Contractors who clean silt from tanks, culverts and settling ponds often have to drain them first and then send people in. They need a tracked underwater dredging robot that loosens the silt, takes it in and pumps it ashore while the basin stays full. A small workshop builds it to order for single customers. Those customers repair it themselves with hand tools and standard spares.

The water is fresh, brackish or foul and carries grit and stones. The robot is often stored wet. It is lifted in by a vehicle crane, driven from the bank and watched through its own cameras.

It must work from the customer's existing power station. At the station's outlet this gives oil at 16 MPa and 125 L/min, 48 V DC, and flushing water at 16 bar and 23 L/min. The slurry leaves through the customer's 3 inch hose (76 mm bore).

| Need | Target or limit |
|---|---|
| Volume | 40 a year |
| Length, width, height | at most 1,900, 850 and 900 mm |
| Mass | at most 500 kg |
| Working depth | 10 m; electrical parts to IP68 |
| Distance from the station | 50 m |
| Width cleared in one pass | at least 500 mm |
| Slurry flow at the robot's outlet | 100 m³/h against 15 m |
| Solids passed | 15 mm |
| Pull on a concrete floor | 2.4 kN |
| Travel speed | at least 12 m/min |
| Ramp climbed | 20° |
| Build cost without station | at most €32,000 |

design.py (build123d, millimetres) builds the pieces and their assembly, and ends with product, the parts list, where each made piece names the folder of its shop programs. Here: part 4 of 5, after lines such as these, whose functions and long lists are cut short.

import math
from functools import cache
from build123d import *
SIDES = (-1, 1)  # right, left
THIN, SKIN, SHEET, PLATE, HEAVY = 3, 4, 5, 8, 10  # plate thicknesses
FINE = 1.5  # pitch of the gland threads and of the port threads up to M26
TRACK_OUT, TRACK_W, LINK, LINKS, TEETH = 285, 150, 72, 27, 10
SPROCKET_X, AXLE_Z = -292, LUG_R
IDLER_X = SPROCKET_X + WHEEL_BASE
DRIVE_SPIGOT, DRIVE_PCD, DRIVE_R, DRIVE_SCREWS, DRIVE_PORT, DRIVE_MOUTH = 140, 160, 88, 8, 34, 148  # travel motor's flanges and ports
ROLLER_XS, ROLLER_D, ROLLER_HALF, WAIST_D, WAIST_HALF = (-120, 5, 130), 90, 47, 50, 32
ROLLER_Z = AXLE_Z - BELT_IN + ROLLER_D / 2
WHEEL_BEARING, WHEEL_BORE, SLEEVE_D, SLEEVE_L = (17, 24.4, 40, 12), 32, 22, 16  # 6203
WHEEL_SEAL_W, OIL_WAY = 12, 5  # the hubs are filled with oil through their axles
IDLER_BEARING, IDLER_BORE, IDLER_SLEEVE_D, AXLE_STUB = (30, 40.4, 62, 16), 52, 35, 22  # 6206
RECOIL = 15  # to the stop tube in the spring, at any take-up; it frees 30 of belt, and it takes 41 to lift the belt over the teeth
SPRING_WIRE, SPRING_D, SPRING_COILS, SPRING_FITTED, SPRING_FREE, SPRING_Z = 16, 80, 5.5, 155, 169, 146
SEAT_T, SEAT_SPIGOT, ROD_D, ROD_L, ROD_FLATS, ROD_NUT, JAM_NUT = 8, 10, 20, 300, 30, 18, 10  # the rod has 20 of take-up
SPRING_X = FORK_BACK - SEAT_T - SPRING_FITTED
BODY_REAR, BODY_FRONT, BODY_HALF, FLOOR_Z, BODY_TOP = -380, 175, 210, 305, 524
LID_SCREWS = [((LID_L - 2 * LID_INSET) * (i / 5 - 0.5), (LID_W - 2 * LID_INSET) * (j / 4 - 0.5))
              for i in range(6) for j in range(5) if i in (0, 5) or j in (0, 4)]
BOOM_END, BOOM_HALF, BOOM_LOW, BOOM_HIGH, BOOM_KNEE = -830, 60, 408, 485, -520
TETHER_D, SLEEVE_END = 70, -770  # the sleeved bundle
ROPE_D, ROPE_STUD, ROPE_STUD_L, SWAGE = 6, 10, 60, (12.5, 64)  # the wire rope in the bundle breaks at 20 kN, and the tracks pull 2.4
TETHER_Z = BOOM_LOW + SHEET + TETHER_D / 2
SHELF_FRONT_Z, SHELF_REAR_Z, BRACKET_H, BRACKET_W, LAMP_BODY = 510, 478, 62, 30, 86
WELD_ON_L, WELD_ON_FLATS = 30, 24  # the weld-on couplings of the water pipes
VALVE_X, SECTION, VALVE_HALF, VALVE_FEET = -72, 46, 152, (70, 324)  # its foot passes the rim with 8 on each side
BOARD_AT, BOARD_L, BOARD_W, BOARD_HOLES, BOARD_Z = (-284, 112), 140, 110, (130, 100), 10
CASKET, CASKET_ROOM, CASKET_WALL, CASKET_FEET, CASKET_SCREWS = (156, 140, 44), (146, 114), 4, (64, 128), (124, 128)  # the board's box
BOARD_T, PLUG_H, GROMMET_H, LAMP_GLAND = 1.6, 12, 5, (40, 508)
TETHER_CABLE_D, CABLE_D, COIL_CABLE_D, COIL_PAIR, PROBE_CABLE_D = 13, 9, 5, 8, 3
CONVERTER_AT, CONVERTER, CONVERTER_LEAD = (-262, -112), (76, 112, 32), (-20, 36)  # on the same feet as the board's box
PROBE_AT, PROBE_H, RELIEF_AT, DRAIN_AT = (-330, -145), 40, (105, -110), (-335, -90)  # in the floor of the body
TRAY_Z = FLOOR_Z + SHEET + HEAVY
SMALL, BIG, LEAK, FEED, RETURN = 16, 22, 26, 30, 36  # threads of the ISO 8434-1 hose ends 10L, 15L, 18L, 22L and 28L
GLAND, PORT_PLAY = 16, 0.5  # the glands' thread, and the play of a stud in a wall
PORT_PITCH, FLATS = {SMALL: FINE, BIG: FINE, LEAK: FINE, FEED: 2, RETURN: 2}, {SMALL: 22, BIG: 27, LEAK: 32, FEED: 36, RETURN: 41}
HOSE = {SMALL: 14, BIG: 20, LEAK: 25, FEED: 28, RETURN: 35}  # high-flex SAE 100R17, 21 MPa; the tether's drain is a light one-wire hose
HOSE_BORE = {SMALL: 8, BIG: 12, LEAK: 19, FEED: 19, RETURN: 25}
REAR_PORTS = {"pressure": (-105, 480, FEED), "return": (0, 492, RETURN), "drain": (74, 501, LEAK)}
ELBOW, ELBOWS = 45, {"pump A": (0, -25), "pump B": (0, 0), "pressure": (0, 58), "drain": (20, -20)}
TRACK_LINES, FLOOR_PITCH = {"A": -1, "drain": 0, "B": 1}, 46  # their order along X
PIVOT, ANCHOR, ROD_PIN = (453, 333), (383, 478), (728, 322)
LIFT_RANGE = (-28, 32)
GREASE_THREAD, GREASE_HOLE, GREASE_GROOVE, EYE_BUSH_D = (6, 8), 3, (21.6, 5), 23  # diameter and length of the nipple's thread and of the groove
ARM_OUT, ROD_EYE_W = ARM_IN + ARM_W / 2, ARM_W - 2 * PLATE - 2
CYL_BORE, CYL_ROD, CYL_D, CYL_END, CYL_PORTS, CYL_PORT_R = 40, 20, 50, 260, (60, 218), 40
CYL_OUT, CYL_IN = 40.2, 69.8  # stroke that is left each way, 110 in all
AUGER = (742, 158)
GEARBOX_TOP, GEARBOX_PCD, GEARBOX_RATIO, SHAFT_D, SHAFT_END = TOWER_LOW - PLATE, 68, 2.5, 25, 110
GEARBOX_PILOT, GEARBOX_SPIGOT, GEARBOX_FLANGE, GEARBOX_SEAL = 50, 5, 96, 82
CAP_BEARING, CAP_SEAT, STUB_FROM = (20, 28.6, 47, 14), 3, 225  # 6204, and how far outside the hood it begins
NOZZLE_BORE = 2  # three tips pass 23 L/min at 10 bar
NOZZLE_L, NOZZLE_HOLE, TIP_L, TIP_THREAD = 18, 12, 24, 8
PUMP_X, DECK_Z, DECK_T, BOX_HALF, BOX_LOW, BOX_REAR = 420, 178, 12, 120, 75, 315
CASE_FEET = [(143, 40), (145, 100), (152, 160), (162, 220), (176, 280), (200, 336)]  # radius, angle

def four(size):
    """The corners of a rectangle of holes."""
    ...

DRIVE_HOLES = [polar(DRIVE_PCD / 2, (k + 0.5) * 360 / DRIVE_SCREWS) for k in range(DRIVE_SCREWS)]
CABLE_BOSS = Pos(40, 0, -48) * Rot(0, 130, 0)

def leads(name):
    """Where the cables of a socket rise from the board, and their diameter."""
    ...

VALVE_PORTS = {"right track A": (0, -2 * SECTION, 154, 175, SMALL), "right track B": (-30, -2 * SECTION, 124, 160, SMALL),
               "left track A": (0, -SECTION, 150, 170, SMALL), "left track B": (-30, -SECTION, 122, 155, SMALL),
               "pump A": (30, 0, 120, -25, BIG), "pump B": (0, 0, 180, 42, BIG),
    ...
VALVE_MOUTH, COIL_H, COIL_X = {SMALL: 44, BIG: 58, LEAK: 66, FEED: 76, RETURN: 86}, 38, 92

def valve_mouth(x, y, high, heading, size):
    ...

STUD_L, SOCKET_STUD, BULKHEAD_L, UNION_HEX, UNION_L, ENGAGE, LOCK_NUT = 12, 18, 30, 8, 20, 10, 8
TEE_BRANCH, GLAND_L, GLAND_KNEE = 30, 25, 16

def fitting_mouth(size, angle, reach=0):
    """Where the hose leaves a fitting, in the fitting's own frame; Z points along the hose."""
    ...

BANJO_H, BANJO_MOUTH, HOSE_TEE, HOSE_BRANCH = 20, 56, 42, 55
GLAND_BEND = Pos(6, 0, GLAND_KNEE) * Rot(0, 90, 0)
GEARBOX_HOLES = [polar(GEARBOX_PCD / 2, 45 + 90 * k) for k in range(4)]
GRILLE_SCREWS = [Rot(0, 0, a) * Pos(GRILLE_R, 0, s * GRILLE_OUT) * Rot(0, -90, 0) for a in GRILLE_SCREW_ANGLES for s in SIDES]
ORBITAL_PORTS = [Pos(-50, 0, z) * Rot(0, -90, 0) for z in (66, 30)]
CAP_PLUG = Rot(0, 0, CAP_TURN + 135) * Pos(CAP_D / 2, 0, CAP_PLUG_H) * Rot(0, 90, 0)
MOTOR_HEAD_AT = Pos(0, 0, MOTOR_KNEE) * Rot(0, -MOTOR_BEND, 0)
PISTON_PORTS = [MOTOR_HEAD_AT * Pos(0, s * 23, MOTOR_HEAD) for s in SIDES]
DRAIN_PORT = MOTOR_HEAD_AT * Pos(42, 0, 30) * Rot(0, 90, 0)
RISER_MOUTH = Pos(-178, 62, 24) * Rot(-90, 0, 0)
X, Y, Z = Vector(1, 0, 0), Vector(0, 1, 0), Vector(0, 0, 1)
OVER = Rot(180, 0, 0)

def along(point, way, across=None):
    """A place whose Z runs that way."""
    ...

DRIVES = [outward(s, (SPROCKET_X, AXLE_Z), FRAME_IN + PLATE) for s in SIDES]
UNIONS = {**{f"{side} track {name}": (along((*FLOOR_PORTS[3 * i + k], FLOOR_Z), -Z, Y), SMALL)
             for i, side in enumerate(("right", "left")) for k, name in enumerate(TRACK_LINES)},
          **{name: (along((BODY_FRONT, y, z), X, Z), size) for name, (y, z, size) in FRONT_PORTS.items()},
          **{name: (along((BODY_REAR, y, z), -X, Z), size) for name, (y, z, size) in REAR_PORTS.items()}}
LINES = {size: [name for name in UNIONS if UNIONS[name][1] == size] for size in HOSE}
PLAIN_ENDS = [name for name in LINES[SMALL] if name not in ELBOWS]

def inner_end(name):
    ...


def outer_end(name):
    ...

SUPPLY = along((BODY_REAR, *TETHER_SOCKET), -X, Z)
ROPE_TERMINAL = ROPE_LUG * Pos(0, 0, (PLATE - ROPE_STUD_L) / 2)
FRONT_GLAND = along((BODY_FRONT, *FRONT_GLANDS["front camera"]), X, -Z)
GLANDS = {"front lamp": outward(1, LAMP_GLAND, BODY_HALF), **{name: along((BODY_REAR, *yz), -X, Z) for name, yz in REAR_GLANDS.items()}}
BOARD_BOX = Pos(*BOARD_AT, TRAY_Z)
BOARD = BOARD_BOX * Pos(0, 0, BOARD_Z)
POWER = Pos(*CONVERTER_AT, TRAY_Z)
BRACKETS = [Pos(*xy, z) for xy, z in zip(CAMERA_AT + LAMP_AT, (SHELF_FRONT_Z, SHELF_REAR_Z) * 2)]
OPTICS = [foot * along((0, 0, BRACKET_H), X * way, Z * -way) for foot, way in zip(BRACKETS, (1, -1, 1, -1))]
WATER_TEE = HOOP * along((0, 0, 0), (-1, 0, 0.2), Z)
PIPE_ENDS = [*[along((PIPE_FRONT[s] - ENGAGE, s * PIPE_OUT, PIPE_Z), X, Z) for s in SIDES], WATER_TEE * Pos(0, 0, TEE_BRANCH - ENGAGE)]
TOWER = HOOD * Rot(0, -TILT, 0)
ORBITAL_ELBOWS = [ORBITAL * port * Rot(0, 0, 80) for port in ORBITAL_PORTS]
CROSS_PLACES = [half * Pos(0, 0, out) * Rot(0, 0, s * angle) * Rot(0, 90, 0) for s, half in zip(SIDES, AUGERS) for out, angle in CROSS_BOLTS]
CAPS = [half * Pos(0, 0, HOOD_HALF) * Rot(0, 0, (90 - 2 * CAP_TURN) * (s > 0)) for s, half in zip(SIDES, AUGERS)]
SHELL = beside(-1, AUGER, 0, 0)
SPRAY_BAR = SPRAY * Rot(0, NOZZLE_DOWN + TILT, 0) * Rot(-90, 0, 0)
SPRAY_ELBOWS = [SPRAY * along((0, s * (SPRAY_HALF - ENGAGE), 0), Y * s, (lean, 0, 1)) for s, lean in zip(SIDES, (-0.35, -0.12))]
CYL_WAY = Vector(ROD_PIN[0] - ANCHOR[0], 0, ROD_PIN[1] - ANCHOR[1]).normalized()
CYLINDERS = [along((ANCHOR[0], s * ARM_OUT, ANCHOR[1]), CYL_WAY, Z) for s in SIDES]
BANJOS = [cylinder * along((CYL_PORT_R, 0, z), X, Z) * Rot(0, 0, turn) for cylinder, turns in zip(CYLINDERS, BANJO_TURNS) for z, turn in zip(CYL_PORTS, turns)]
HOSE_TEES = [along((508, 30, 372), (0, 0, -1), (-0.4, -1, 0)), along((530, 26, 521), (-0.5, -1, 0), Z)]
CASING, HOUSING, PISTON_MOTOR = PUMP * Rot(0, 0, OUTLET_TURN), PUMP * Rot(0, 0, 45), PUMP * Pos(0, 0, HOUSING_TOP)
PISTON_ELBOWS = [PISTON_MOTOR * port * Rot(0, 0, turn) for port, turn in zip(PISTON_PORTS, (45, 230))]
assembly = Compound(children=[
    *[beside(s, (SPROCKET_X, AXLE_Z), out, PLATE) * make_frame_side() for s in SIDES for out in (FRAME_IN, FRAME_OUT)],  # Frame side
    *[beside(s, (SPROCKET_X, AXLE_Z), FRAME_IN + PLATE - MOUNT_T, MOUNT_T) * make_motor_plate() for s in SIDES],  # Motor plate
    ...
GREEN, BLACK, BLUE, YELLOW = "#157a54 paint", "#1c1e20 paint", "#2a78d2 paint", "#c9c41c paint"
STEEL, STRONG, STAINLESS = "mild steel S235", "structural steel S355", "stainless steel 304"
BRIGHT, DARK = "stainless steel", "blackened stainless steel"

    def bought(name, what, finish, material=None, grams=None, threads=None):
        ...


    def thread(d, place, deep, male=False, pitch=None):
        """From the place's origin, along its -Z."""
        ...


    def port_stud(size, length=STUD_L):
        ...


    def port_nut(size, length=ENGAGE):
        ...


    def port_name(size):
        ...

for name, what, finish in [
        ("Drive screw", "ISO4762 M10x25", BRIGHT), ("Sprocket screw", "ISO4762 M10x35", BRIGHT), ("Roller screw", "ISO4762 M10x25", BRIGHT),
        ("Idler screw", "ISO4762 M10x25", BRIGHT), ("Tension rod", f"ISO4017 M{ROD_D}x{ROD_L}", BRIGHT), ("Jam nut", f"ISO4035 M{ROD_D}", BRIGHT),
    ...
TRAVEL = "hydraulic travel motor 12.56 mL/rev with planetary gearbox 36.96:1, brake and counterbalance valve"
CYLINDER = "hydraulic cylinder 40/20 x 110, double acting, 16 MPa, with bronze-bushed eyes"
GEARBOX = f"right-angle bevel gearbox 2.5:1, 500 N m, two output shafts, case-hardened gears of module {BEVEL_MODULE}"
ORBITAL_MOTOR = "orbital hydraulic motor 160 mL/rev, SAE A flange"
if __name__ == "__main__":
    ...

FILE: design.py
    BENT_AXIS = "bent-axis hydraulic piston motor 28 mL/rev, ISO 3019-2 flange"
    CAMERA, LAMP, RADIO = "underwater camera IP68 with LED ring, 24 V 8 W", "underwater LED lamp IP68, 24 V 18 W", "radio remote with 14 keys and stop button"
    trunnions = [thread(6, along((0, s * LAMP_BODY / 2, 0), Y * s), 12) for s in SIDES]
    bought("Track", "endless rubber track 150 x 72 x 27 with steel cords and cross bars", "black rubber", "rubber NR", 14000)
    bought("Travel motor", TRAVEL, BLACK, "cast iron", 12000, [thread(10, Pos(x, y, 0) * OVER, 16) for x, y in DRIVE_HOLES])
    bought("Travel hub", TRAVEL, BLACK, "steel", 7000, [thread(10, Pos(x, y, 40), 16) for x, y in DRIVE_HOLES])
    for use, shaft, bearing, grams in (("Wheel", SLEEVE_D, WHEEL_BEARING, 30), ("Idler", IDLER_SLEEVE_D, IDLER_BEARING, 70), ("Auger", SHAFT_D, CAP_BEARING, 42)):
        bought(f"{use} seal", f"cassette mud seal {shaft} x {bearing[2]} x {WHEEL_SEAL_W} with labyrinth and three lips, 3 bar", "black rubber", "rubber NBR", grams)
    bought("Anode", "zinc anode 70 x 20 with M8 stud", "zinc", "zinc", 470, [thread(8, Location(), PLATE, True)])
    for part, grams in (("inner", (110, 70, 65)), ("outer", (240, 160, 135))):
        bought(f"Thrust bearing {part}", "double-row angular contact ball bearing 3305, 25 x 62 x 25.4", "steel", "steel", grams[0])
        bought(f"Pump bearing {part}", "sealed ball bearing 6305-2RS, 25 x 62 x 17", "steel", "steel", grams[1])
        bought(f"Idler bearing {part}", "ball bearing 6206, 30 x 62 x 16", "steel", "steel", grams[2])
    bought("Impeller shim", "shim washer DIN 988, 20 x 28 x 1", BRIGHT, STAINLESS, 2)
    for name, grams in (("Face seal seat", 170), ("Face seal sleeve", 90)):
        bought(name, "double silicon carbide face seal cartridge for a 25 mm shaft", BRIGHT, STAINLESS, grams)
    bought("Camera", CAMERA, "chrome", STAINLESS, 1200, trunnions)
    bought("Camera window", CAMERA, "#20262a plastic", "glass", 40)
    bought("Lamp", LAMP, "chrome", STAINLESS, 1900, trunnions)
    bought("Lamp window", LAMP, "#8b9094 plastic", "glass", 70)
    bought("Remote", RADIO, "black plastic", "PA6", 550)
    bought("Remote keys", RADIO, "#e6df9a plastic", "PA6", 60)
    bought("Remote stop", RADIO, "red plastic", "PA6", 10)
    bought("Nozzle tip", f"jet nozzle M10, {NOZZLE_BORE} mm", GREEN, STAINLESS, 25, [thread(10, Location(), TIP_THREAD, True)])
    bought("Remote switch", RADIO, "yellow plastic", "PA6", 8)
    bought("Water tee", "socket-weld tee 22 mm with branch M22 x 1.5", GREEN, STAINLESS, 160, [thread(BIG, Pos(0, 0, TEE_BRANCH), STUD_L, True, FINE)])
    bought("Weld coupling", "weld-on coupling ISO 8434-1, 15L, M22 x 1.5 with 24 degree cone", GREEN, STAINLESS, 65,
           [thread(BIG, Pos(0, 0, WELD_ON_L), STUD_L, True, FINE)])
    bought("Clamp half", "half of a pipe clamp DIN 3015, 22 mm", GREEN, "aluminium", 40)
    bought("Valve bank", "proportional hydraulic valve bank, 5 sections, 130 L/min, load-holding and relief valves, 4 bar case relief, coils 24 V 0.7 A", BLACK,
           "cast iron", 27000)
    bought("Converter", "potted DC-DC converter, 24 V 10 A regulated and short-circuit proof, from 36 to 60 V, IP67, with lead and plug", "aluminium",
           "aluminium", 560)
    ENCLOSURE = "die-cast enclosure IP67, 156 x 140 x 48, with lid seal and cable grommets"
    bought("Board box", ENCLOSURE, "grey paint", "aluminium", 700,
           [thread(4, Pos(x, y, z), deep) for size, z, deep in ((BOARD_HOLES, BOARD_Z, 8), (CASKET_SCREWS, CASKET[2], 12)) for x, y in four(size)])
    bought("Board box lid", ENCLOSURE, "grey paint", "aluminium", 240)
    FITTINGS = {SMALL: ("Bulkhead", "Bulkhead nut", "Hose end"), BIG: ("Pump bulkhead", "Big bulkhead nut", "Pump hose end"),
                FEED: ("Supply bulkhead", "Supply nut", "Supply hose end"), RETURN: ("Return bulkhead", "Return nut", "Return hose end"),
                LEAK: ("Drain bulkhead", "Drain nut", "Drain hose end")}
    for size, grams in ((SMALL, 65), (BIG, 115), (LEAK, 160), (FEED, 200), (RETURN, 260)):
        bought(FITTINGS[size][0], f"bulkhead union ISO 8434-1, {port_name(size)}, with sealing ring", BRIGHT, STAINLESS, grams,
               [*port_stud(size, BULKHEAD_L), thread(size, Pos(0, 0, UNION_L), UNION_L - UNION_HEX, True, PORT_PITCH[size])])
    for size, grams in ((BIG, 27), (LEAK, 38), (FEED, 50), (RETURN, 55)):
        bought(FITTINGS[size][1], f"bulkhead lock nut {port_name(size)}", BRIGHT, STAINLESS, grams, port_nut(size, LOCK_NUT))
    for name, size, shape, grams in (
            ("Hose end", SMALL, "end", 60), ("Drain hose end", LEAK, "end", 180), ("Drain hose elbow", LEAK, "elbow 45 degrees, long", 230),
            ("Pump hose end", BIG, "end", 120),
            ("Pipe hose end", BIG, "end", 120), ("Pump hose elbow", BIG, "elbow 45 degrees", 150), ("Spray elbow", BIG, "elbow 90 degrees, long", 200),
            ("Supply hose end", FEED, "end", 240), ("Supply hose elbow", FEED, "elbow 45 degrees", 290), ("Return hose end", RETURN, "end", 340)):
        bought(name, f"crimped hose {shape} with swivel nut {port_name(size)}, DN{HOSE_BORE[size]}", BRIGHT, STAINLESS, grams, port_nut(size))
    bought("Relief valve", "relief check valve DN25, 0.3 bar, M36 x 2, with sealing ring and pull knob", BRIGHT, STAINLESS, 380, port_stud(RETURN, SOCKET_STUD))
    bought("Rope terminal", f"swaged stud terminal M{ROPE_STUD} for {ROPE_D} mm wire rope", BRIGHT, STAINLESS, 90,
           [thread(ROPE_STUD, Pos(0, 0, ROPE_STUD_L), ROPE_STUD_L, True)])
    bought("Grease nipple", "grease nipple DIN 71412 A, M6 x 1", BRIGHT, STAINLESS, 3, [thread(GREASE_THREAD[0], Location(), 5.5, True)])
    bought("Gland", "cable gland M16 x 1.5, long thread, with O-ring, IP68 10 bar", "nickel", "brass", 35, port_stud(GLAND))
    bought("Elbow gland", "potted elbow cable gland M16 x 1.5 with O-ring, IP68 10 bar", "nickel", "brass", 70, port_stud(GLAND))
    bought("Gland nut", "gland lock nut M16 x 1.5", "nickel", "brass", 9, port_nut(GLAND, 5))
    bought("Oil plug", "taper plug DIN 906 M10 x 1", BRIGHT, STAINLESS, 4, [thread(10, Location(), 8, True, 1)])
    bought("Orbital elbow", "swivel hose elbow 90 degrees M22 x 1.5, DN8", BRIGHT, STAINLESS, 140, port_stud(BIG))
    bought("Motor elbow", "swivel hose elbow 90 degrees M22 x 1.5, DN12", BRIGHT, STAINLESS, 200, port_stud(BIG))
    bought("Motor bend", "swivel hose elbow 45 degrees M22 x 1.5, DN12", BRIGHT, STAINLESS, 190, port_stud(BIG))
    bought("Drain riser", "case drain elbow M16 x 1.5 with check valve and hose end DN8", BRIGHT, STAINLESS, 550, port_stud(SMALL))
    bought("Tether socket", "wet-mate supply socket M16 x 1.5 with lead, 8 poles, 60 V 10 A, IP68", "brass", "brass", 70, port_stud(GLAND, SOCKET_STUD))
    bought("Leak probe", "reed float switch for oil and water with self-adhesive foot, 5 V", "blue plastic", "PA6", 15)
    bought("Banjo", "banjo hose end 14 mm, DN8", BRIGHT, STAINLESS, 90)
    bought("Banjo bolt", "banjo bolt M14 x 1.5", "brass", "steel", 55, [thread(14, Pos(0, 0, -BANJO_H), 11, True, FINE)])
    bought("End washer", "large washer ISO 7093, 8.4 x 24 x 2", BRIGHT, STAINLESS, 6)
    bought("Key", "parallel key DIN 6885 8 x 7 x 32", "steel", "steel", 13)
    bought("Impeller key", "parallel key DIN 6885 6 x 6 x 28", "steel", STAINLESS, 8)
    bought("Lifting point", "swivel lifting point M8 with link", BRIGHT, STAINLESS, 90, [thread(8, Location(), 10, True)])
    bought("Cylinder barrel", CYLINDER, BLUE, "steel", 2500, [thread(14, Pos(CYL_PORT_R, 0, z) * Rot(0, 90, 0), 14, pitch=FINE) for z in CYL_PORTS])
    bought("Cylinder rod", CYLINDER, "chrome", "steel", 1200)
    bought("Barrel bush", CYLINDER, "bronze", "phosphor bronze", 37)
    bought("Rod bush", CYLINDER, "bronze", "phosphor bronze", 21)
    bought("Gearbox case", GEARBOX, GREEN, "cast iron", 5400, [thread(8, Pos(x, y, GEARBOX_TOP), 14) for x, y in GEARBOX_HOLES])
    bought("Gearbox input", GEARBOX, "steel", "steel", 1000)
    bought("Gearbox output", GEARBOX, "steel", "steel", 4000)
    bought("Orbital motor", ORBITAL_MOTOR, BLUE, "cast iron", 6200, [thread(BIG, port, STUD_L + 2, pitch=FINE) for port in ORBITAL_PORTS])
    bought("Orbital shaft", ORBITAL_MOTOR, "steel", "steel", 1300)
    bought("Piston motor", BENT_AXIS, "#74747e paint", "cast iron", 8200,
           [thread(d, port, STUD_L + 2, pitch=FINE) for d, port in zip((BIG, BIG, SMALL), PISTON_PORTS + [DRAIN_PORT])])
    bought("Piston shaft", BENT_AXIS, "steel", "steel", 1300)

    # ------------------------------------------------------------ bodies, joints and joins

    def copies(name, count, which=0):
        """So many copies of a piece: the first lot, or a later one."""
        return [f"{name}-{which * count + k + 1}" for k in range(count)]

    def nth(k, *names):
        return [f"{name}-{k + 1}" for name in names]

    def hinge(name, on, moves, xz, y=0, axis=Y, **more):
        return {"name": name, "type": "hinge", "on": on, "moves": moves, "at": (xz[0], y, xz[1]), "axis": axis, **more}

    def put(names, way, travel):
        return {"put": [names] if isinstance(names, str) else names, "from": Vector(way).normalized(), "travel": travel}

    def steer(names, *moves):
        return {"put": [names] if isinstance(names, str) else names, "path": moves}

    def group(name, first, *steps):
        return {"group": name, "steps": [{"put": [first] if isinstance(first, str) else first}, *steps]}

    def way_of(place, axis=Z):
        return (place * Pos(axis)).position - place.position

    def join(kind, first, *others):
        joins.extend([first, other, kind] for other in others)

    def wheel_group(name, wheel, axle_name, parts, k, s):
        """A roller or idler with its axle; parts: its inner rings, outer rings, sleeves and seals; k counts the wheels of its kind."""
        steps, bodies[name] = [put(axle_name, Y * s, 110)], [wheel]
        for end, way in ((2 * k, Y * s), (2 * k + 1, Y * -s)):
            inner, outer, sleeve, seal = nth(end, *parts)
            steps += [put([inner, outer], way, 45), put(seal, way, 30), put(sleeve, way, 30)]
            bodies[name] += [outer, seal]
            join("press", wheel, outer, seal)
            join("press", axle_name, inner)
            join("glue", axle_name, sleeve)  # retaining compound, which keeps water from passing under the sleeve
        return group(name, wheel, *steps)

    ROLLER_PARTS = ("Wheel bearing inner", "Wheel bearing outer", "Seal sleeve", "Wheel seal")
    IDLER_PARTS = ("Idler bearing inner", "Idler bearing outer", "Idler sleeve", "Idler seal")
    bodies, joints, joins, couples, loops, springs, stops, drives = {"chassis": []}, [], [], [], [], [], [], []
    frames, running_gear, body_sides, arms, lift_steps = [], [], [], [], []
    UP, FORWARD = way_of(TOWER), way_of(TOWER, X)

    for i, (s, side) in enumerate(zip(SIDES, ("right", "left"))):
        out, Side, track = Y * s, side.title(), s * TRACK_OUT
        inner, outer = copies("Frame side", 2, i)
        seat, top, wall, motor, hub, sprocket, belt = nth(i, "Motor plate", "Frame top", "Spring wall", "Travel motor", "Travel hub", "Sprocket", "Track")
        idler, idler_axle, back, tension, spring, stop = nth(i, "Idler", "Idler axle", "Fork back", "Tension rod", "Recoil spring", "Stop tube")
        legs, sliders, jam, seats, anodes = (copies(name, 2, i) for name in ("Fork leg", "Slider", "Jam nut", "Spring seat", "Anode"))

        # All welds are MIG. Each frame is welded with its roller axles bolted in as spacers.
        join("weld", f"Motor gusset-{i + 1}", seat, inner, "Cross beam-1")
        join("weld", top, wall)
        join("weld", inner, seat, top, wall, *copies("Cross beam", 2))
        join("weld", outer, top, wall, *copies("Cover post", 4, i))
        join("weld", back, *legs)
        join("weld", seats[1], stop)
        for leg, slider in zip(legs, sliders):
            join("weld", leg, slider)
        frames += [group(f"{side} frame", inner, put(seat, -X, 30), put(wall, out, 30), put(top, out, 30), put(outer, out, 30),
                         put(copies("Cover post", 4, i), out, 30))]

        bodies[f"{side} sprocket"] = [hub, sprocket, *copies("Sprocket screw", DRIVE_SCREWS, i)]
        joints.append(hinge(f"{side} track", "chassis", f"{side} sprocket", (SPROCKET_X, AXLE_Z), track))
        drives.append({"joint": f"{side} track", "by": [motor, hub], "rated": 750, "peak": 1000, "speed": 130,
                       "brake": True})  # 12 and 16 MPa, 85 % efficient; 15 m/min
        running_gear += [put([motor, hub], out, 260), steer(copies("Drive screw", DRIVE_SCREWS, i), out * -200, X * -400), put(sprocket, out, 90),
                         put(copies("Sprocket screw", DRIVE_SCREWS, i), out, 45)]
        for j, x in enumerate(ROLLER_XS):
            k, name = 3 * i + j, f"{side} roller {j + 1}"
            running_gear += [wheel_group(name, *nth(k, "Roller", "Roller axle"), ROLLER_PARTS, k, s), put("@" + name, -Z, 90),
                             put(f"Roller screw-{2 * k + 1}", out, 35), put(f"Roller screw-{2 * k + 2}", -out, 35)]
            joints.append(hinge(name, "chassis", name, (x, ROLLER_Z), track))
            couples.append({"follows": name, "drive": f"{side} track", "between": [f"Roller-{k + 1}", sprocket], "belt": belt})

        bodies[f"{side} fork"] = [back, *legs, *sliders, idler_axle, seats[0], *copies("Idler screw", 2, i),
                                  *copies("Idler bearing inner", 2, i), *copies("Idler sleeve", 2, i)]
        joints.append({"name": f"{side} recoil", "type": "slide", "on": "chassis", "moves": f"{side} fork", "at": (IDLER_X, track, AXLE_Z), "axis": X,
                       "range": [-RECOIL, 0]})
        joints.append(hinge(f"{side} idler", f"{side} fork", f"{side} idler", (IDLER_X, AXLE_Z), track))
        stops += [{"joint": f"{side} recoil", "at": 0, "between": [back, tension]},
                  {"joint": f"{side} recoil", "at": -RECOIL, "between": [seats[0], stop]}]
        springs.append({"copy": spring, "from": ["chassis", (SPRING_X, track, SPRING_Z)], "to": [f"{side} fork", (SPRING_X + SPRING_FITTED, track, SPRING_Z)]})
        couples.append({"follows": f"{side} idler", "drive": f"{side} track", "between": [idler, sprocket], "belt": belt})
        running_gear += [
            wheel_group(f"{side} idler", idler, idler_axle, IDLER_PARTS, i, s),
            group(f"{side} stop", seats[1], put(stop, X, 20)),
            group(f"{side} fork", back, put(legs, X, 30), put(sliders[0], out, 20), put(sliders[1], -out, 20), put(tension, X, ROD_L + 160),
                  *[put(copy, -X, ROD_L) for copy in (seats[0], spring, f"@{side} stop", f"Tension nut-{i + 1}", *jam)],
                  put(f"@{side} idler", X, 150), put(f"Idler screw-{2 * i + 1}", out, 45), put(f"Idler screw-{2 * i + 2}", -out, 45)),
            put(f"@{side} fork", X, 500), put(anodes[0], -out, 15), put(anodes[1], out, 15),
            {"put": [belt], "in_place": "wound"},  # an endless track, levered over the wheels while the tension rod is screwed right back
            put(f"Track plate-{i + 1}", out, 30), put(copies("Track plate screw", 4, i), out, 25)]

        plate, cheek_plate, boom = nth(i, "Side plate", "Inner cheek", "Boom side")
        guard, nose, tail = nth(0, f"{Side} fender", f"{Side} nose", f"{Side} tail")
        join("weld", plate, "Front wall-1", "Rear wall-1", guard, nose, tail, *copies("Pin keeper", 2, i))
        join("weld", guard, nose, tail, "Tub-1", f"Clamp base-{i + 1}")
        join("weld", cheek_plate, "Front wall-1")
        join("weld", boom, "Rear wall-1", "Boom floor-1", "Boom roof-1", f"Boom cleat-{i + 1}", f"Rubbing bar-{i + 1}")
        join("weld", f"Lifting eye-{i + 1}", "Tub-1", "Rim-1")
        join("weld", f"Lifting eye-{i + 3}", cheek_plate)
        body_sides += [put(plate, out, 30), put(cheek_plate, X, 30), put(guard, Z + out, 60), put(nose, X + out, 40), put(tail, out - X, 40),
                       put(f"Clamp base-{i + 1}", Z, 20), put(f"Lifting eye-{i + 1}", out, 20), put(f"Lifting eye-{i + 3}", -out, 20),
                       put(copies("Pin keeper", 2, i), out, 20)]

        plates, (web, belly, boss, bush, hood_side) = copies("Arm plate", 2, i), nth(i, "Arm top", "Arm bottom", "Arm boss", "Pivot bush", "Hood side")
        for arm_plate in plates:
            join("weld", arm_plate, web, belly, boss, "Hood shell-1")
        join("weld", plates[1], f"Pin keeper-{i + 5}")
        join("weld", hood_side, "Hood shell-1", "Hood lip-1", "Top bar-1")
        join("weld", f"Box side-{i + 1}", "Hood shell-1", "Box floor-1", "Pump deck-1")
        join("press", boss, bush)
        arms += [group(f"{side} arm", plates[0], put([web, belly], out, 30), put(boss, out, 50), put(plates[1], out, 30), put(f"Pin keeper-{i + 5}", out, 20)),
                 put(f"@{side} arm", Z - X, 60)]

        cylinder = barrel, piston_rod, barrel_bush, rod_bush = nth(i, "Cylinder barrel", "Cylinder rod", "Barrel bush", "Rod bush")
        bodies[f"{side} barrel"] = [barrel, barrel_bush, *copies("Banjo", 2, i), *copies("Banjo bolt", 2, i)]
        bodies[f"{side} rod"] = [piston_rod, rod_bush]
        joints.append(hinge(f"{side} anchor", "chassis", f"{side} barrel", ANCHOR, s * ARM_OUT))
        joints.append({"name": f"{side} ram", "type": "slide", "on": f"{side} barrel", "moves": f"{side} rod",
                       "at": (CYLINDERS[i] * Pos(0, 0, CYL_END)).position, "axis": CYL_WAY, "range": [-CYL_IN, CYL_OUT]})
        loops.append({"between": [f"{side} rod", "head"], "at": (ROD_PIN[0], s * ARM_OUT, ROD_PIN[1]), "axis": Y})
        port_way = way_of(CYLINDERS[i], X)
        lift_steps += [put(f"Pivot pin-{2 * i + 1}", out, 80), put(cylinder, port_way + CYL_WAY * 0.2, 90),
                       put([f"Pivot pin-{2 * i + 2}", f"Rod pin-{i + 1}"], out, 80),
                       put([*copies("End washer", 2, i), f"End washer-{i + 5}"], -out, 10), put([*copies("End screw", 2, i), f"End screw-{i + 5}"], -out, 22),
                       put([*copies("Grease nipple", 2, i), f"Grease nipple-{i + 5}"], out, 10),
                       put(copies("Banjo", 2, i), port_way, 30), put(copies("Banjo bolt", 2, i), port_way, 40)]

        tube, cap = f"{Side} auger tube-1", f"Bearing cap-{i + 1}"
        join("weld", tube, f"{Side} flight-1")
        join("press", cap, *nth(i, "Auger bearing outer", "Auger seal"))
        join("press", f"Stub shaft-{i + 1}", f"Auger bearing inner-{i + 1}")
        join("weld", f"{Side} pipe-1", "Water tee-1", f"Weld coupling-{i + 1}")
        join("clamp", f"{Side} pipe-1", f"Clamp half-{2 * i + 2}")
        join("clamp", "Spray bar-1", f"Clamp half-{2 * i + 6}")

    for k in range(4):
        join("weld", f"Body leg-{k + 1}", f"Cross beam-{k // 2 + 1}", "Tub-1")
    join("weld", "Tub-1", "Front wall-1", "Rear wall-1", "Rim-1", "Camera shelf-1", "Lamp shelf-1", *copies("Valve rail", 2), *copies("Board rail", 4))
    join("weld", "Rope lug-1", "Boom floor-1", "Boom side-1")
    join("weld", "Rear wall-1", "Rim-1", *copies("Rear shelf", 2))
    join("weld", "Front wall-1", "Rim-1")
    join("weld", "Hood shell-1", "Hood lip-1", "Tower-1", "Pump deck-1", "Box floor-1")
    join("weld", "Box floor-1", "Pump deck-1")
    join("weld", "Tower-1", "Tower base-1", "Tower top-1", "Top bar-1")  # both pilots are then bored in line, and both ends faced
    join("weld", "Tower top-1", *copies("Clamp base", 2, 1))
    join("weld", "Spray bar-1", *copies("Nozzle", 3), *copies("Weld coupling", 2, 1))
    join("weld", "Outlet flange-1", "Hose tail-1")
    join("press", "Pump shaft-1", "Thrust bearing inner-1", "Pump bearing inner-1", "Face seal sleeve-1")
    join("press", "Bearing housing-1", "Face seal seat-1")
    join("rests", "Remote-1", "Lid-1")  # only in the workshop: the operator takes it ashore
    join("glue", "Leak probe-1", "Tub-1")
    # Thread locker on the screws that turn, and thread sealant on those whose holes run through into the pump; they undo with a key
    for i in range(2):
        join("glue", f"Travel hub-{i + 1}", *copies("Sprocket screw", DRIVE_SCREWS, i))
        join("glue", f"Coupling-{i + 1}", f"Coupling screw-{i + 1}")
    join("glue", "Pump shaft-1", "End screw-7")
    join("glue", "Pump casing-1", *copies("Housing screw", 4), "Outlet screw-1")
    join("glue", "Pump deck-1", *copies("Wear screw", 2))

    bodies["head"] = [copy for name, count in {
        "Hood side": 2, "Hood shell": 1, "Hood lip": 1, "Top bar": 1, "Arm plate": 4, "Arm top": 2, "Arm bottom": 2, "Arm boss": 2, "Pivot bush": 2,
        "Rod pin": 2, "Tower": 1, "Tower base": 1, "Tower top": 1, "Gearbox case": 1, "Gearbox screw": 4, "Gearbox seal": 1, "Orbital motor": 1,
        "Orbital screw": 2, "Orbital elbow": 2, "Orbital seal": 1, "Bearing cap": 2, "Auger bearing outer": 2, "Auger seal": 2, "Cap screw": 8,
        "Spray bar": 1, "Nozzle": 3, "Nozzle tip": 3, "Spray elbow": 2, "Box side": 2, "Box floor": 1, "Pump deck": 1, "Wear plate": 1, "Wear screw": 2,
        "Pump casing": 1, "Casing screw": len(CASE_FEET), "Bearing housing": 1, "Housing screw": 4, "Oil plug": 2, "Thrust bearing outer": 1,
        "Pump bearing outer": 1, "Bearing spacer": 1, "Short spacer": 1, "Face seal seat": 1, "Lifting point": 2, "Outlet flange": 1, "Hose tail": 1,
        "Outlet screw": 2, "Motor seal": 1, "Housing seal": 1, "Casing gasket": 1, "Outlet gasket": 1, "Piston motor": 1, "Motor screw": 4,
        "Motor elbow": 1, "Motor bend": 1, "Drain riser": 1, "Grille": 1, "Grille screw": 4, "Grille nut": 4}.items() for copy in copies(name, count)]
    bodies["head"] += ["Anode-5", *copies("End washer", 2, 2), *copies("End screw", 2, 2), *copies("Clamp base", 2, 1), *copies("Clamp half", 4, 1),
                       *copies("Clamp screw", 4, 1), *copies("Pin keeper", 2, 2), *copies("Grease nipple", 2, 2), *copies("Weld coupling", 2, 1),
                       "Oil plug-4", "Oil plug-5"]
    bodies["auger"] = [*nth(0, "Gearbox output", "Right auger tube", "Left auger tube", "Right flight", "Left flight"),
                       *copies("Stub shaft", 2), *copies("Auger bearing inner", 2), *copies("Cross bolt", 4), *copies("Cross nut", 4)]
    bodies["auger drive"] = [*nth(0, "Orbital shaft", "Coupling", "Coupling screw", "Drive shaft", "Gearbox input"), *copies("Key", 2)]
    bodies["impeller"] = [*nth(0, "Impeller", "Pump shaft", "Impeller key", "Impeller shim", "Face seal sleeve", "Piston shaft"),
                          "Thrust bearing inner-1", "Pump bearing inner-1", "Coupling-2", "Coupling screw-2", "Key-3", "End washer-7", "End screw-7"]
    joints[:0] = [hinge("lift", "chassis", "head", PIVOT, axis=-Y, range=LIFT_RANGE)]
    joints += [hinge("auger", "head", "auger", AUGER), hinge("auger motor", "head", "auger drive", AUGER, axis=UP),
               hinge("impeller", "head", "impeller", (PUMP_X, DECK_Z), axis=Z)]
    couples.append({"follows": "auger motor", "drive": "auger", "ratio": GEARBOX_RATIO, "between": ["Gearbox input-1", "Gearbox output-1"], "unit": True})
    # Lift: two rod sides of 942 mm2 at 12 and 16 MPa, on a lever of 59 mm with the head down and 143 mm with it up; the ends of their stroke stop it.
    # Both cylinders drive it, and its brake is the load-holding valves of its section
    # Auger: 160 mL/rev at 8.5 and 10 MPa through 2.5:1, 80 % efficient. Impeller: 28 mL/rev at 12 and 16 MPa, 90 % efficient.
    # Both port reliefs of the auger's section are set to 10 MPa, so that a jam stays within the gearbox's rating.
    drives += [{"joint": "lift", "by": ["Cylinder barrel-1", "Cylinder rod-1"], "rated": 1330, "peak": 1770, "speed": 10, "brake": True},
               {"joint": "auger", "by": ["Orbital motor-1", "Orbital shaft-1"], "rated": 430, "peak": 500, "speed": 360},
               {"joint": "impeller", "by": ["Piston motor-1", "Piston shaft-1"], "rated": 48, "peak": 64, "speed": 13200}]

    # ------------------------------------------------------------ order of assembly

    auger_steps, cap_steps = [], []
    for i, (s, Side) in enumerate(zip(SIDES, ("Right", "Left"))):
        inner_bolt, outer_bolt = (way_of(place) for place in CROSS_PLACES[2 * i:2 * i + 2])
        auger_steps += [group(f"{Side} auger", f"{Side} auger tube-1", put(f"{Side} flight-1", Y * s, 230)), put(f"@{Side} auger", Y * s, 70),
                        put(f"Cross bolt-{2 * i + 1}", inner_bolt, 62), put(f"Cross nut-{2 * i + 1}", -inner_bolt, 18)]
        # The bearing is pressed onto its stub by the inner ring, then into the cap by the outer ring; the cap is filled with oil on the bench.
        cap_steps += [group(f"{Side} cap", f"Stub shaft-{i + 1}", put(nth(i, "Auger bearing inner", "Auger bearing outer"), Y * s, 20),
                            put(f"Bearing cap-{i + 1}", Y * s, 40), put(f"Auger seal-{i + 1}", Y * -s, 85),
                            put(f"Oil plug-{i + 4}", way_of(CAPS[i] * CAP_PLUG), 15)),
                      put(f"@{Side} cap", Y * s, 90), put(copies("Cap screw", 4, i), Y * s, 40),
                      put(f"Cross bolt-{2 * i + 2}", outer_bolt, 62), steer(f"Cross nut-{2 * i + 2}", outer_bolt * -18, Z * -45, X * 250)]

    optics_steps = []
    for k, (name, foot) in enumerate(zip(("Camera", "Camera", "Lamp", "Lamp"), BRACKETS)):
        optics_steps += [put(f"Lamp bracket-{k + 1}", Z, 20), put(copies("Bracket screw", 2, k), Z, 12),
                         put(nth(k % 2, name, f"{name} window"), Z, 90), put(f"Trunnion screw-{2 * k + 1}", -Y, 16), put(f"Trunnion screw-{2 * k + 2}", Y, 16)]

    # Each union goes into its wall bare, the lowest first; its lock nut and the hoses' swivel nuts follow.
    union_steps = []
    for name, (place, size) in sorted(UNIONS.items(), key=lambda item: item[1][0].position.Z):
        way, (union, lock, end) = way_of(place), nth(LINES[size].index(name), *FITTINGS[size])
        union_steps += [put(union, way, BULKHEAD_L + 5), *[steer(copy, way * -40, Z * 230) for copy in (lock, end)]]
    outer_ends = {**{name: f"Hose end-{len(LINES[SMALL]) + k + 1}" for k, name in enumerate(PLAIN_ENDS)}, "pump A": "Pump hose elbow-1",
                  "pump B": "Pump hose elbow-2", "pressure": "Supply hose elbow-1", "drain": "Drain hose elbow-1"}
    past_rim = (Y * -110, X * 16, Z * 150)
    order = [
        {"put": ["Tub-1"]}, put(copies("Valve rail", 2) + copies("Board rail", 4), Z, 240), put("Front wall-1", X, 30), put("Rear wall-1", -X, 30),
        put("Rim-1", Z, 30), *body_sides,
        put("Camera shelf-1", -Y, 30), put("Lamp shelf-1", Y, 30), put(copies("Rear shelf", 2), -X, 30),
        group("boom", "Boom floor-1", put("Boom side-1", -Y, 20), put("Rope lug-1", Z, 80), put("Boom side-2", Y, 20),
              put(copies("Rubbing bar", 2), -X, 30), put("Boom roof-1", Z, 20), put("Boom cleat-1", -Y, 20), put("Boom cleat-2", Y, 20)),
        put("@boom", -X, 30),
        group("undercarriage", copies("Cross beam", 2), put(copies("Body leg", 4), Z, 30), frames[0], put("@right frame", -Y, 30), frames[1],
              put("@left frame", Y, 30),
              put("Motor gusset-1", Y, 70), put("Motor gusset-2", -Y, 70)),
        put("@undercarriage", -Z, 40), *running_gear,

        put("Valve bank-1", Z, 260), put(copies("Valve screw", 4), Z, 240),
        group("board box", "Board box-1", put("Driver board-1", Z, 50), put(copies("Board screw", 4), Z, 50)),
        steer("@board box", Z * 90, *past_rim), put(copies("Box screw", 4), Z, 240),
        steer("Converter-1", Z * 90, Y * 30, Z * 150), put(copies("Box screw", 4, 2), Z, 240),
        put("Leak probe-1", Z, 240), put(["Relief valve-1", "Oil plug-3"], -Z, 25), put("Return nut-2", Z, 240),
        put("Elbow gland-1", X, 15), put("Gland-1", Y, 15), steer("Gland nut-1", Y * -45, Z * 100), put(["Gland-2", "Gland-3", "Tether socket-1"], -X, 25),
        steer(f"Bulkhead nut-{len(LINES[SMALL]) + 1}", X * 40, Z * 200),
        # The leads of the coils, lamps and cameras are plugged in before the board's box is shut.
        steer("Board box lid-1", Z * 32, *past_rim), put(copies("Box screw", 4, 1), Z, 20), *union_steps,
        *[put(copy, way_of(UNIONS[name][0]), 14) for name, copy in outer_ends.items()], steer("Return hose end-2", X * -14, Z * 100),

        group("pump", "Bearing housing-1",
              group("pump shaft", "Pump shaft-1", put(nth(0, "Thrust bearing inner", "Thrust bearing outer"), -Z, 150), put("Short spacer-1", Z, 120),
                    put(nth(0, "Pump bearing inner", "Pump bearing outer"), Z, 70),
                    put("Key-3", X, 12), put("Coupling-2", Z, 40), put("Coupling screw-2", -X, 15)),
              put("@pump shaft", Z, 280), put("Bearing spacer-1", Z, 100), put(["Face seal seat-1", "Face seal sleeve-1"], -Z, 80),
              put("Impeller shim-1", -Z, 40), put("Impeller key-1", X, 12),
              put("Oil plug-1", -way_of(HOUSING, X), 20), put("Housing seal-1", -Z, 60), put("Pump casing-1", -Z, 60),
              *[steer(f"Housing screw-{k + 1}", Z * 27, way_of(HOUSING * Rot(0, 0, 45 + 90 * k), X) * 150) for k in range(4)],
              put("Impeller-1", -Z, 80), put("End washer-7", -Z, 40), put("End screw-7", -Z, 40),
              put("Motor seal-1", Z, 10), put(["Piston motor-1", "Piston shaft-1"], Z, 60),
              *[steer(f"Motor screw-{k + 1}", Z * 32, way_of(HOUSING * Rot(0, 0, 90 * k), X) * 120) for k in range(4)],
              put("Motor elbow-1", way_of(MOTOR_HEAD_AT), 20), put("Motor bend-1", way_of(MOTOR_HEAD_AT), 20),
              put("Drain riser-1", way_of(DRAIN_PORT), 20), put("Lifting point-1", -Y, 15), put("Lifting point-2", Y, 15)),
        group("head", "Hood shell-1", put("Hood lip-1", X, 20), put("Hood side-1", -Y, 20), put("Hood side-2", Y, 20),
              group("tower", "Tower-1", put("Tower base-1", -UP, 20), put("Tower top-1", UP, 20), put(copies("Clamp base", 2, 1), UP, 20)),
              put("@tower", UP, 40), put("Top bar-1", FORWARD, 60),
              group("suction box", "Box floor-1", put("Box side-1", -Y, 20), put("Box side-2", Y, 20), put("Pump deck-1", Z, 20)), put("@suction box", -X, 60),
              *arms,
              put("Pivot bush-1", -Y, 50), put("Pivot bush-2", Y, 50), put("Grille-1", X, 280),
              *[put(f"Grille {name}-{k + 1}", way_of(SHELL * place) * way, 28)
                for k, place in enumerate(GRILLE_SCREWS) for name, way in (("screw", 1), ("nut", -1))],
              group("auger", nth(0, "Gearbox case", "Gearbox input", "Gearbox output"), *auger_steps, put("Gearbox seal-1", UP, 15)),
              steer("@auger", UP * -(GEARBOX_SPIGOT + 2), FORWARD * 280),
              put(copies("Gearbox screw", 4), UP, 130), *cap_steps,
              group("drive shaft", "Drive shaft-1", put(copies("Key", 2), FORWARD, 12), put("Coupling-1", UP, 40), put("Coupling screw-1", -FORWARD, 15)),
              put("@drive shaft", UP, 160),
              put("Wear plate-1", Z, 20), put(copies("Wear screw", 2), Z, 25), put("Casing gasket-1", Z, 20), put("@pump", Z, 200),
              put(copies("Casing screw", len(CASE_FEET)), Z, 35),
              put("Outlet gasket-1", Z, 20), group("outlet", "Outlet flange-1", put("Hose tail-1", Z, 20)), put("@outlet", Z, 20),
              put(copies("Outlet screw", 2), Z, 30),
              put("Orbital seal-1", UP, 15), put("Oil plug-2", Y, 15), put("Anode-5", -Z, 15),
              put(["Orbital motor-1", "Orbital shaft-1"], UP, 60), *[steer(f"Orbital screw-{k + 1}", UP * 32, Y * (2 * k - 1) * 120) for k in range(2)],
              put("Orbital elbow-2", -FORWARD, 16), put("Orbital elbow-1", -FORWARD, 16),
              put(["Clamp half-5", "Clamp half-7"], UP, 20),
              group("spray bar", "Spray bar-1", put("Weld coupling-3", -Y, 20), put("Weld coupling-4", Y, 20),
                    put(copies("Nozzle", 3), way_of(SPRAY_BAR, X), 20), put(copies("Nozzle tip", 3), way_of(SPRAY_BAR, X), 20),
                    put("Spray elbow-1", -Y, 20), put("Spray elbow-2", Y, 20)),
              put("@spray bar", UP, 30), put(["Clamp half-6", "Clamp half-8"], UP, 20), put(copies("Clamp screw", 4, 1), UP, 45)),
        put("@head", X, 300), *lift_steps,

        put("Lid gasket-1", Z, 20), put("Lid-1", Z, 20), put(copies("Lid screw", len(LID_SCREWS)), Z, 20),
        put(["Clamp half-1", "Clamp half-3"], Z, 20),
        group("hoop", "Water tee-1", put("Right pipe-1", -Y, 20), put("Left pipe-1", Y, 20), put(copies("Weld coupling", 2), X, 20)),
        steer("@hoop", Z * 5.5, X * -350, Z * 250), *[steer(f"Pipe hose end-{i + 1}", X * 14, Y * s * 150) for i, s in enumerate(SIDES)],
        put("Pipe hose end-3", way_of(WATER_TEE), 14), put(["Clamp half-2", "Clamp half-4"], Z, 20), put(copies("Clamp screw", 4), Z, 45),
        group("rope end", "Rope terminal-1", put("Grip nut-1", X, 50)), steer("@rope end", X * -40, Y * 30, X * -280), put("Grip nut-2", X, 30),
        *optics_steps, put(nth(0, "Remote", "Remote keys", "Remote stop", "Remote switch"), Z, 40)]

    # ------------------------------------------------------------ hoses and cables

    # Oil: 16 MPa and 125 L/min from the 40 kW station. Pump (62), auger (24) and both tracks (20) take 114 L/min with their leakage.
    # 50 m of DN19 pressure hose and DN25 return hose lose 2.9 MPa at that flow, and the bank 1, which leaves the 12 MPa of the ratings.
    # The tether is drawn from the boom's mouth. Its lines are lashed every half metre to a stainless wire rope in the sleeve, which takes all pull
    # to the lug in the boom; the terminal's nuts are set so that the lines run on slack to the unions and the socket in the rear wall.
    # The bank's five sections feed the right and left travel motors, the piston motor of the pump, the orbital motor of the auger and the two lift cylinders.
    # The cases of the three piston motors drain through the bank into a DN19 hose: 8 L/min lose 0.8 bar in its 50 m, and 2.5 bar with cold oil.
    # If it is kinked, the case relief spills into the body at 4 bar, and the leak probe stops the station. Its M26 nut fits no other union.
    # The travel brakes release with the motors' own pressure.
    # The hoses to the head have the slack to bend on three diameters or more through the whole lift, and pass beside the pump's motor at its highest.
    # They leave a column 100 across free over the tail for the 3 inch slurry hose, which is fitted on site and rises on floats.
    # Water: 23 L/min at 16 bar from the station; the tether's DN12 hose loses 5.2, which leaves 10 bar after the hoop and two hoses, at the spray bar.
    # 48 V, 10 A and the RS-485 pair come from the station's cabinet by the tether cable (2 x 2.5 mm2 and three pairs) to J1 of the driver board.
    # Its loop has 0.7 ohm: full load takes 3.3 A and leaves 45.7 V, and a short could draw 69 A, which opens the board's 7.5 A fuse.
    # 24 V, 10 A is made from it by the converter, on J2 of the board; five coils, both lamps and both cameras take 5.7 A.
    # The stop buttons on the cabinet and the remote cut that supply and the station's motor; the spools then centre by their springs.
    # The board switches each of the ten coils (24 V, 0.7 A) by a cable of its own, and the lamps (0.75 A each); it feeds the cameras (0.33 A each).
    # Each valve section, lamp and camera has a self-resetting fuse of its own, and the switches limit their current.
    # The controller reads the 24 V rail and a shunt in each section, and holds the coils' current as they warm.
    # The cameras send their video up the tether. 5 V, 0.05 A for the controller is made on the board, which also reads the leak probe.
    cables = []

    # Where the runs pass between their ends: a point, a direction and, if not the chassis, the body that carries it.
    ROUTES = {
        "pressure": [((-684, -23, 469), (1, -0.1, 0.1)), ((-620, -22, 490), (1, 0.1, 0.6)), ((-543, -30, 516), (1, -0.3, 0.1))],
        "drain": [((-691, 37, 465), (1, 0.2, 0.5)), ((-584, 38, 567), (1, 0, 0.5))],
        "right track A inside": [((-267, -45, 460), (-1, 0.3, -0.4)), ((-324, -28, 421), (-0.7, 0.2, -1))],
        "right track drain inside": [((-203, -108, 443), (-1, 0.7, 0.3)), ((-276, -37, 426), (-0.8, 0.7, -1))],
        "right track B inside": [((-196, -44, 444), (-1, 0.7, -0.3)), ((-228, -27, 423), (-0.9, 0.3, -1))],
        "left track A inside": [((-260, -2, 459), (-1, 0.3, -0.3)), ((-321, 17, 424), (-0.8, 0.3, -1))],
        "left track drain inside": [((-225, 24, 447), (-1, 0, -0.2)), ((-275, 23, 421), (-0.9, 0, -1))],
        "left track B inside": [((-181, -9, 443), (-0.9, 0.4, 0)), ((-232, 15, 419), (-0.8, 0.4, -1))],
        "pump A inside": [((31, -35, 440), (1, -0.5, 0))],
        "pump B inside": [((19, 86, 493), (1, 0.8, -0.2))],
        "auger B inside": [((52, 56, 409), (0.9, 0.1, -0.7))],
        "lift B inside": [((50, 108, 415), (0.9, 0.1, -0.6))],
        "return inside": [((-172, 44, 492), (-1, -1, 0)), ((-222, 11, 492), (-1, -0.4, 0))],
        "right track A": [((-334, -20, 195), (0.1, -0.1, -1)), ((-329, -42, 151), (0.1, -1, -0.9))],
        "right track drain": [((-292, -20, 195), (0, -0.1, -1)), ((-292, -42, 151), (0, -1, -0.9))],
        "right track B": [((-247, -20, 195), (-0.1, -0.1, -1)), ((-254, -42, 151), (-0.2, -1, -0.9))],
        "left track A": [((-334, 20, 195), (0.1, 0.1, -1)), ((-329, 42, 151), (0.1, 1, -0.9))],
        "left track drain": [((-292, 20, 195), (0, 0.1, -1)), ((-292, 42, 151), (0, 1, -0.9))],
        "left track B": [((-247, 20, 195), (-0.1, 0.1, -1)), ((-254, 42, 151), (-0.2, 1, -0.9))],
        "pump A": [((390, -174, 596), (0, -0.3, 1)), ((323, -89, 763), (-0.1, 0.9, 0.1), "head")],
        "pump B": [((290, 121, 552), (1, 0.4, 0.6)), ((496, 165, 617), (1, -0.5, 1), "head"), ((516, 109, 697), (-0.5, -0.9, 1), "head")],
        "pump drain": [((388, 181, 551), (0.2, 0.2, 1)), ((382, 159, 770), (0.5, -1, 0.6), "head")],
        "auger A": [((401, 137, 433), (1, 0.5, 0.1)), ((542, 129, 446), (1, -0.8, 0), "head")],
        "auger B": [((355, 84, 387), (0.9, 0.2, 0)), ((559, 120, 385), (1, -0.7, 0.5), "head")],
        "lift A": [((370, 161, 396), (1, 0.2, -0.3)), ((524, 146, 329), (0.6, -1, -0.4), "head")],
        "lift A right": [((522, -118, 386), (0.7, -0.9, 1), "head")],
        "lift A left": [((547, 144, 436), (-0.3, 0.4, 1), "head")],
        "lift B": [((394, 115, 343), (1, -0.3, -0.3), "head"), ((481, 23, 382), (0, -1, 1), "head")],
        "lift B right": [((517, 6, 428), (-0.7, -1, -1), "head"), ((497, -41, 413), (-0.2, -0.9, 0.1), "head"), ((496, -83, 433), (0.2, -1, 1), "head")],
        "lift B left": [((518, 70, 631), (-0.2, 1, 0.4), "head"), ((515, 111, 633), (0, 1, -0.3), "head")],
        "water": [((-653, 12, 487), (1, 0, 0.7)), ((-540, 3, 632), (1, -0.1, 0.8))],
        "right spray": [((373, -233, 532), (1, 0.1, 0.7)), ((572, -253, 634), (1, -0.3, -0.1), "head")],
        "left spray": [((339, 219, 503), (1, -0.2, 0.4)), ((607, 231, 639), (1, 0.4, 0), "head")],
        "supply inside": [((-283, 113, 460), (0.4, 0.7, 1)), ((-310, 162, 496), (-1, 0.5, 0)), ((-365, 160, 447), (-0.1, -0.5, -0.9))],
        "supply": [((-690, 37, 422), (1, 0.1, 0.1)), ((-593, 33, 442), (1, -0.1, 0.5)), ((-520, 54, 493), (1, 0.7, 0.1)), ((-471, 92, 462), (0.7, 0.5, -1))],
        "rear coil 1": [((-209, -41, 392), (-0.2, 1, 0)), ((-228, 70, 374), (0, 0, -1))],
        "front coil 1": [((58, -82, 406), (0.3, 0.7, 1)), ((26, -60, 436), (-1, 0.2, 0.2)), ((-134, -49, 423), (-1, 0.6, -0.1)),
                         ((-200, 35, 405), (-0.6, 1, -0.3))],
        "rear coil 2": [((-206, -21, 397), (-0.4, 1, 0.2)), ((-224, 69, 399), (-0.2, 1, -0.5))],
        "front coil 2": [((65, -27, 419), (-0.2, 0.9, 1)), ((-11, -11, 422), (-1, -0.4, -0.1)), ((-159, 8, 417), (-1, 0.6, -0.2)),
                         ((-201, 57, 407), (-0.7, 1, -0.4))],
        "rear coil 3": [((-208, 28, 400), (-0.5, 1, 0.3)), ((-221, 82, 402), (-0.4, 1, -0.4))],
        "front coil 3": [((59, 13, 406), (0.3, 0.8, 1)), ((28, 34, 436), (-1, 0.1, 0.2)), ((-138, 44, 420), (-1, 0.5, -0.1)),
                         ((-191, 85, 406), (-1, 0.9, -0.4))],
        "rear coil 4": [((-206, 72, 394), (-0.3, 0.8, 0.2)), ((-221, 109, 398), (-0.4, 1, -0.5))],
        "front coil 4": [((65, 49, 411), (0.5, 0.7, 1)), ((-1, 80, 445), (-1, -0.1, 0)), ((-142, 85, 415), (-0.9, 0.3, -0.3))],
        "rear coil 5": [((-218, 124, 402), (-0.7, 1, -0.3))],
        "front coil 5": [((58, 110, 396), (0.3, 1, 0.5)), ((21, 138, 426), (-1, -0.1, 0.3)), ((-146, 112, 413), (-1, 0.4, -0.3))],
        "converter": [((-313, -58, 399), (-1, 0.5, 0.3)), ((-349, -1, 424), (0, 1, 0.4)), ((-345, 95, 438), (0.1, 1, 0))],
        "probe": [((-279, -77, 373), (0.3, 1, 0.2)), ((-273, -9, 381), (0, 1, 0.1))],
        "front camera": [((78, -245, 507), (-0.3, 1, -0.7)), ((84, -222, 484), (0.8, 0.6, -1)), ((207, -217, 487), (1, 0.6, 0.3)),
                         ((282, -170, 462), (0.3, 0.2, -1)), ((237, -143, 396), (-0.8, 0.3, 0))],
        "front camera inside": [((-77, -156, 464), (-1, 0.1, -0.1)), ((-217, -118, 454), (-0.9, 0.5, 0.1)), ((-327, 10, 441), (-0.3, 1, -0.5))],
        "rear camera": [((-379, 173, 618), (-0.1, 1, 0.4)), ((-412, 233, 591), (-0.7, 0.5, -1)), ((-452, 215, 496), (-0.2, -0.6, -1))],
        "rear camera inside": [((-324, 134, 426), (0.4, -1, -0.2)), ((-317, 92, 413), (0, -1, -0.6))],
        "front lamp": [((143, 274, 516), (-1, 0.3, 0)), ((89, 282, 512), (-1, -0.1, -0.1))],
        "front lamp inside": [((-48, 152, 500), (-1, 0.2, -0.2)), ((-206, 164, 442), (-1, -0.1, -0.5))],
        "rear lamp": [((-374, -169, 616), (0, 1, 0.2)), ((-427, -110, 543), (-0.6, -0.1, -1)), ((-452, -132, 476), (0.1, -0.4, -1))],
        "rear lamp inside": [((-319, -94, 448), (0.2, 1, 0.3)), ((-320, -14, 461), (0, 1, -0.1)), ((-307, 119, 418), (0, 1, -0.3))]}
    BUNDLE = {"return": (-1, -16), "pressure": (-16, 12), "water": (6, 23), "drain": (20.5, 5.5), "supply": (23.5, -13.5),
              "rope": (-28, -12)}  # y and z in the sleeve

    def line(d, *points, finish="black rubber"):
        cables.append({"d": d, "finish": finish, "through": [list(point) for point in points]})

    def leaves(place, body="chassis"):
        return body, place.position, way_of(place)

    def enters(place, body="chassis"):
        return body, place.position, -way_of(place)

    def via(point, way, body="chassis"):
        return body, point, Vector(way).normalized()

    def route(name):
        return [via(*point) for point in ROUTES.get(name, [])]

    def sleeve(name):
        y, z = BUNDLE[name]
        return via((SLEEVE_END, y, TETHER_Z + z), X)

    def outer_mouth(name):
        size = UNIONS[name][1]
        return outer_end(name) * (fitting_mouth(size, ELBOW, ELBOWS[name][0]) if name in ELBOWS else fitting_mouth(size, 0))

    def hose(name, end):
        """From a union in the body to what it feeds."""
        line(HOSE[UNIONS[name][1]], leaves(outer_mouth(name)), *route(name), end)

    line(TETHER_D, via((BOOM_END, 0, TETHER_Z), X), via((SLEEVE_END, 0, TETHER_Z), X))
    line(ROPE_D, sleeve("rope"), leaves(ROPE_TERMINAL * Pos(0, 0, -SWAGE[1])), finish=BRIGHT)
    for name, (y, z, size) in REAR_PORTS.items():
        line(HOSE[size], sleeve(name), *route(name), enters(outer_mouth(name)))
    for name, (place, size) in UNIONS.items():
        line(HOSE[size], leaves(Pos(VALVE_X, 0, TRAY_Z) * valve_mouth(*VALVE_PORTS[name])), *route(f"{name} inside"),
             enters(inner_end(name) * fitting_mouth(size, 0)))
    for side, drive in zip(("right", "left"), DRIVES):
        for name, k in TRACK_LINES.items():
            hose(f"{side} track {name}", enters(drive * Pos(k * DRIVE_PORT, 0, -DRIVE_MOUTH) * OVER))

    hose("pump A", enters(PISTON_ELBOWS[1] * fitting_mouth(BIG, 45), "head"))
    hose("pump B", enters(PISTON_ELBOWS[0] * fitting_mouth(BIG, 90), "head"))
    hose("pump drain", enters(PISTON_MOTOR * DRAIN_PORT * RISER_MOUTH, "head"))
    for name, elbow in zip(("auger A", "auger B"), ORBITAL_ELBOWS):
        hose(name, enters(elbow * fitting_mouth(SMALL, 90), "head"))
    for k, (name, tee, uses) in enumerate(zip(("lift A", "lift B"), HOSE_TEES, (("left", "right", "feed"), ("right", "left", "feed")))):
        ends = [*[tee * along((s * HOSE_TEE, 0, 0), X * s) for s in SIDES], tee * along((-HOSE_BRANCH, 0, HOSE_BRANCH), -X)]
        line(HOSE[SMALL] + 6, enters(ends[0], "head"), leaves(ends[1], "head"), finish=BRIGHT)
        line(HOSE[SMALL], leaves(tee, "head"), leaves(ends[2], "head"), finish=BRIGHT)
        ends = dict(zip(uses, ends))
        hose(name, enters(ends["feed"], "head"))
        for banjo, side in zip(BANJOS[k::2], ("right", "left")):
            line(HOSE[SMALL], leaves(ends[side], "head"), *route(f"{name} {side}"), enters(banjo * along((BANJO_MOUTH, 0, BANJO_H / 2), X), f"{side} barrel"))

    water = [end * fitting_mouth(BIG, 0) for end in PIPE_ENDS]
    line(HOSE[BIG], sleeve("water"), *route("water"), enters(water[2]))
    for end, elbow, side in zip(water, SPRAY_ELBOWS, ("right", "left")):
        line(HOSE[BIG], leaves(end), *route(f"{side} spray"), enters(elbow * fitting_mouth(BIG, 90, 28), "head"))

    def plug(name, k=0):
        """Down through a grommet of the box's lid to the board."""
        lead = Pos(*leads(name)[0][k], 0)
        return enters(BOARD_BOX * lead * Pos(0, 0, CASKET[2] + CASKET_WALL + GROMMET_H)), enters(BOARD * lead * Pos(0, 0, BOARD_T + PLUG_H))

    line(CABLE_D, enters(SUPPLY), enters(SUPPLY * Pos(0, 0, -SOCKET_STUD)), *route("supply inside"), *plug("supply"))
    line(CABLE_D, leaves(POWER * Pos(*CONVERTER_LEAD, CONVERTER[2] + GROMMET_H)), *route("converter"), *plug("converter"))
    line(TETHER_CABLE_D, sleeve("supply"), *route("supply"), enters(SUPPLY * Pos(0, 0, 28)), enters(SUPPLY * Pos(0, 0, 12)))
    for k in range(5):
        coils = Pos(VALVE_X, (k - 2) * SECTION, TRAY_Z + COIL_H + 32)
        for i, (s, end) in enumerate(zip(SIDES, ("rear", "front"))):
            line(COIL_CABLE_D, leaves(coils * along((s * (COIL_X + 14), 0, 0), X * s)), *route(f"{end} coil {k + 1}"), *plug(f"section {k + 1}", i))
    line(PROBE_CABLE_D, via((*PROBE_AT, FLOOR_Z + SHEET + PROBE_H), Z), *route("probe"), *plug("probe"))
    line(CABLE_D, leaves(OPTICS[0] * CABLE_BOSS), *route("front camera"), enters(FRONT_GLAND * GLAND_BEND * Pos(0, 0, GLAND_L)))
    line(CABLE_D, enters(FRONT_GLAND * Pos(0, 0, -STUD_L)), *route("front camera inside"), *plug("front camera"))
    for name, unit in zip(("rear camera", "front lamp", "rear lamp"), OPTICS[1:]):
        line(CABLE_D, leaves(unit * CABLE_BOSS), *route(name), *[enters(GLANDS[name] * Pos(0, 0, z)) for z in (GLAND_L, -STUD_L)],
             *route(f"{name} inside"), *plug(name))
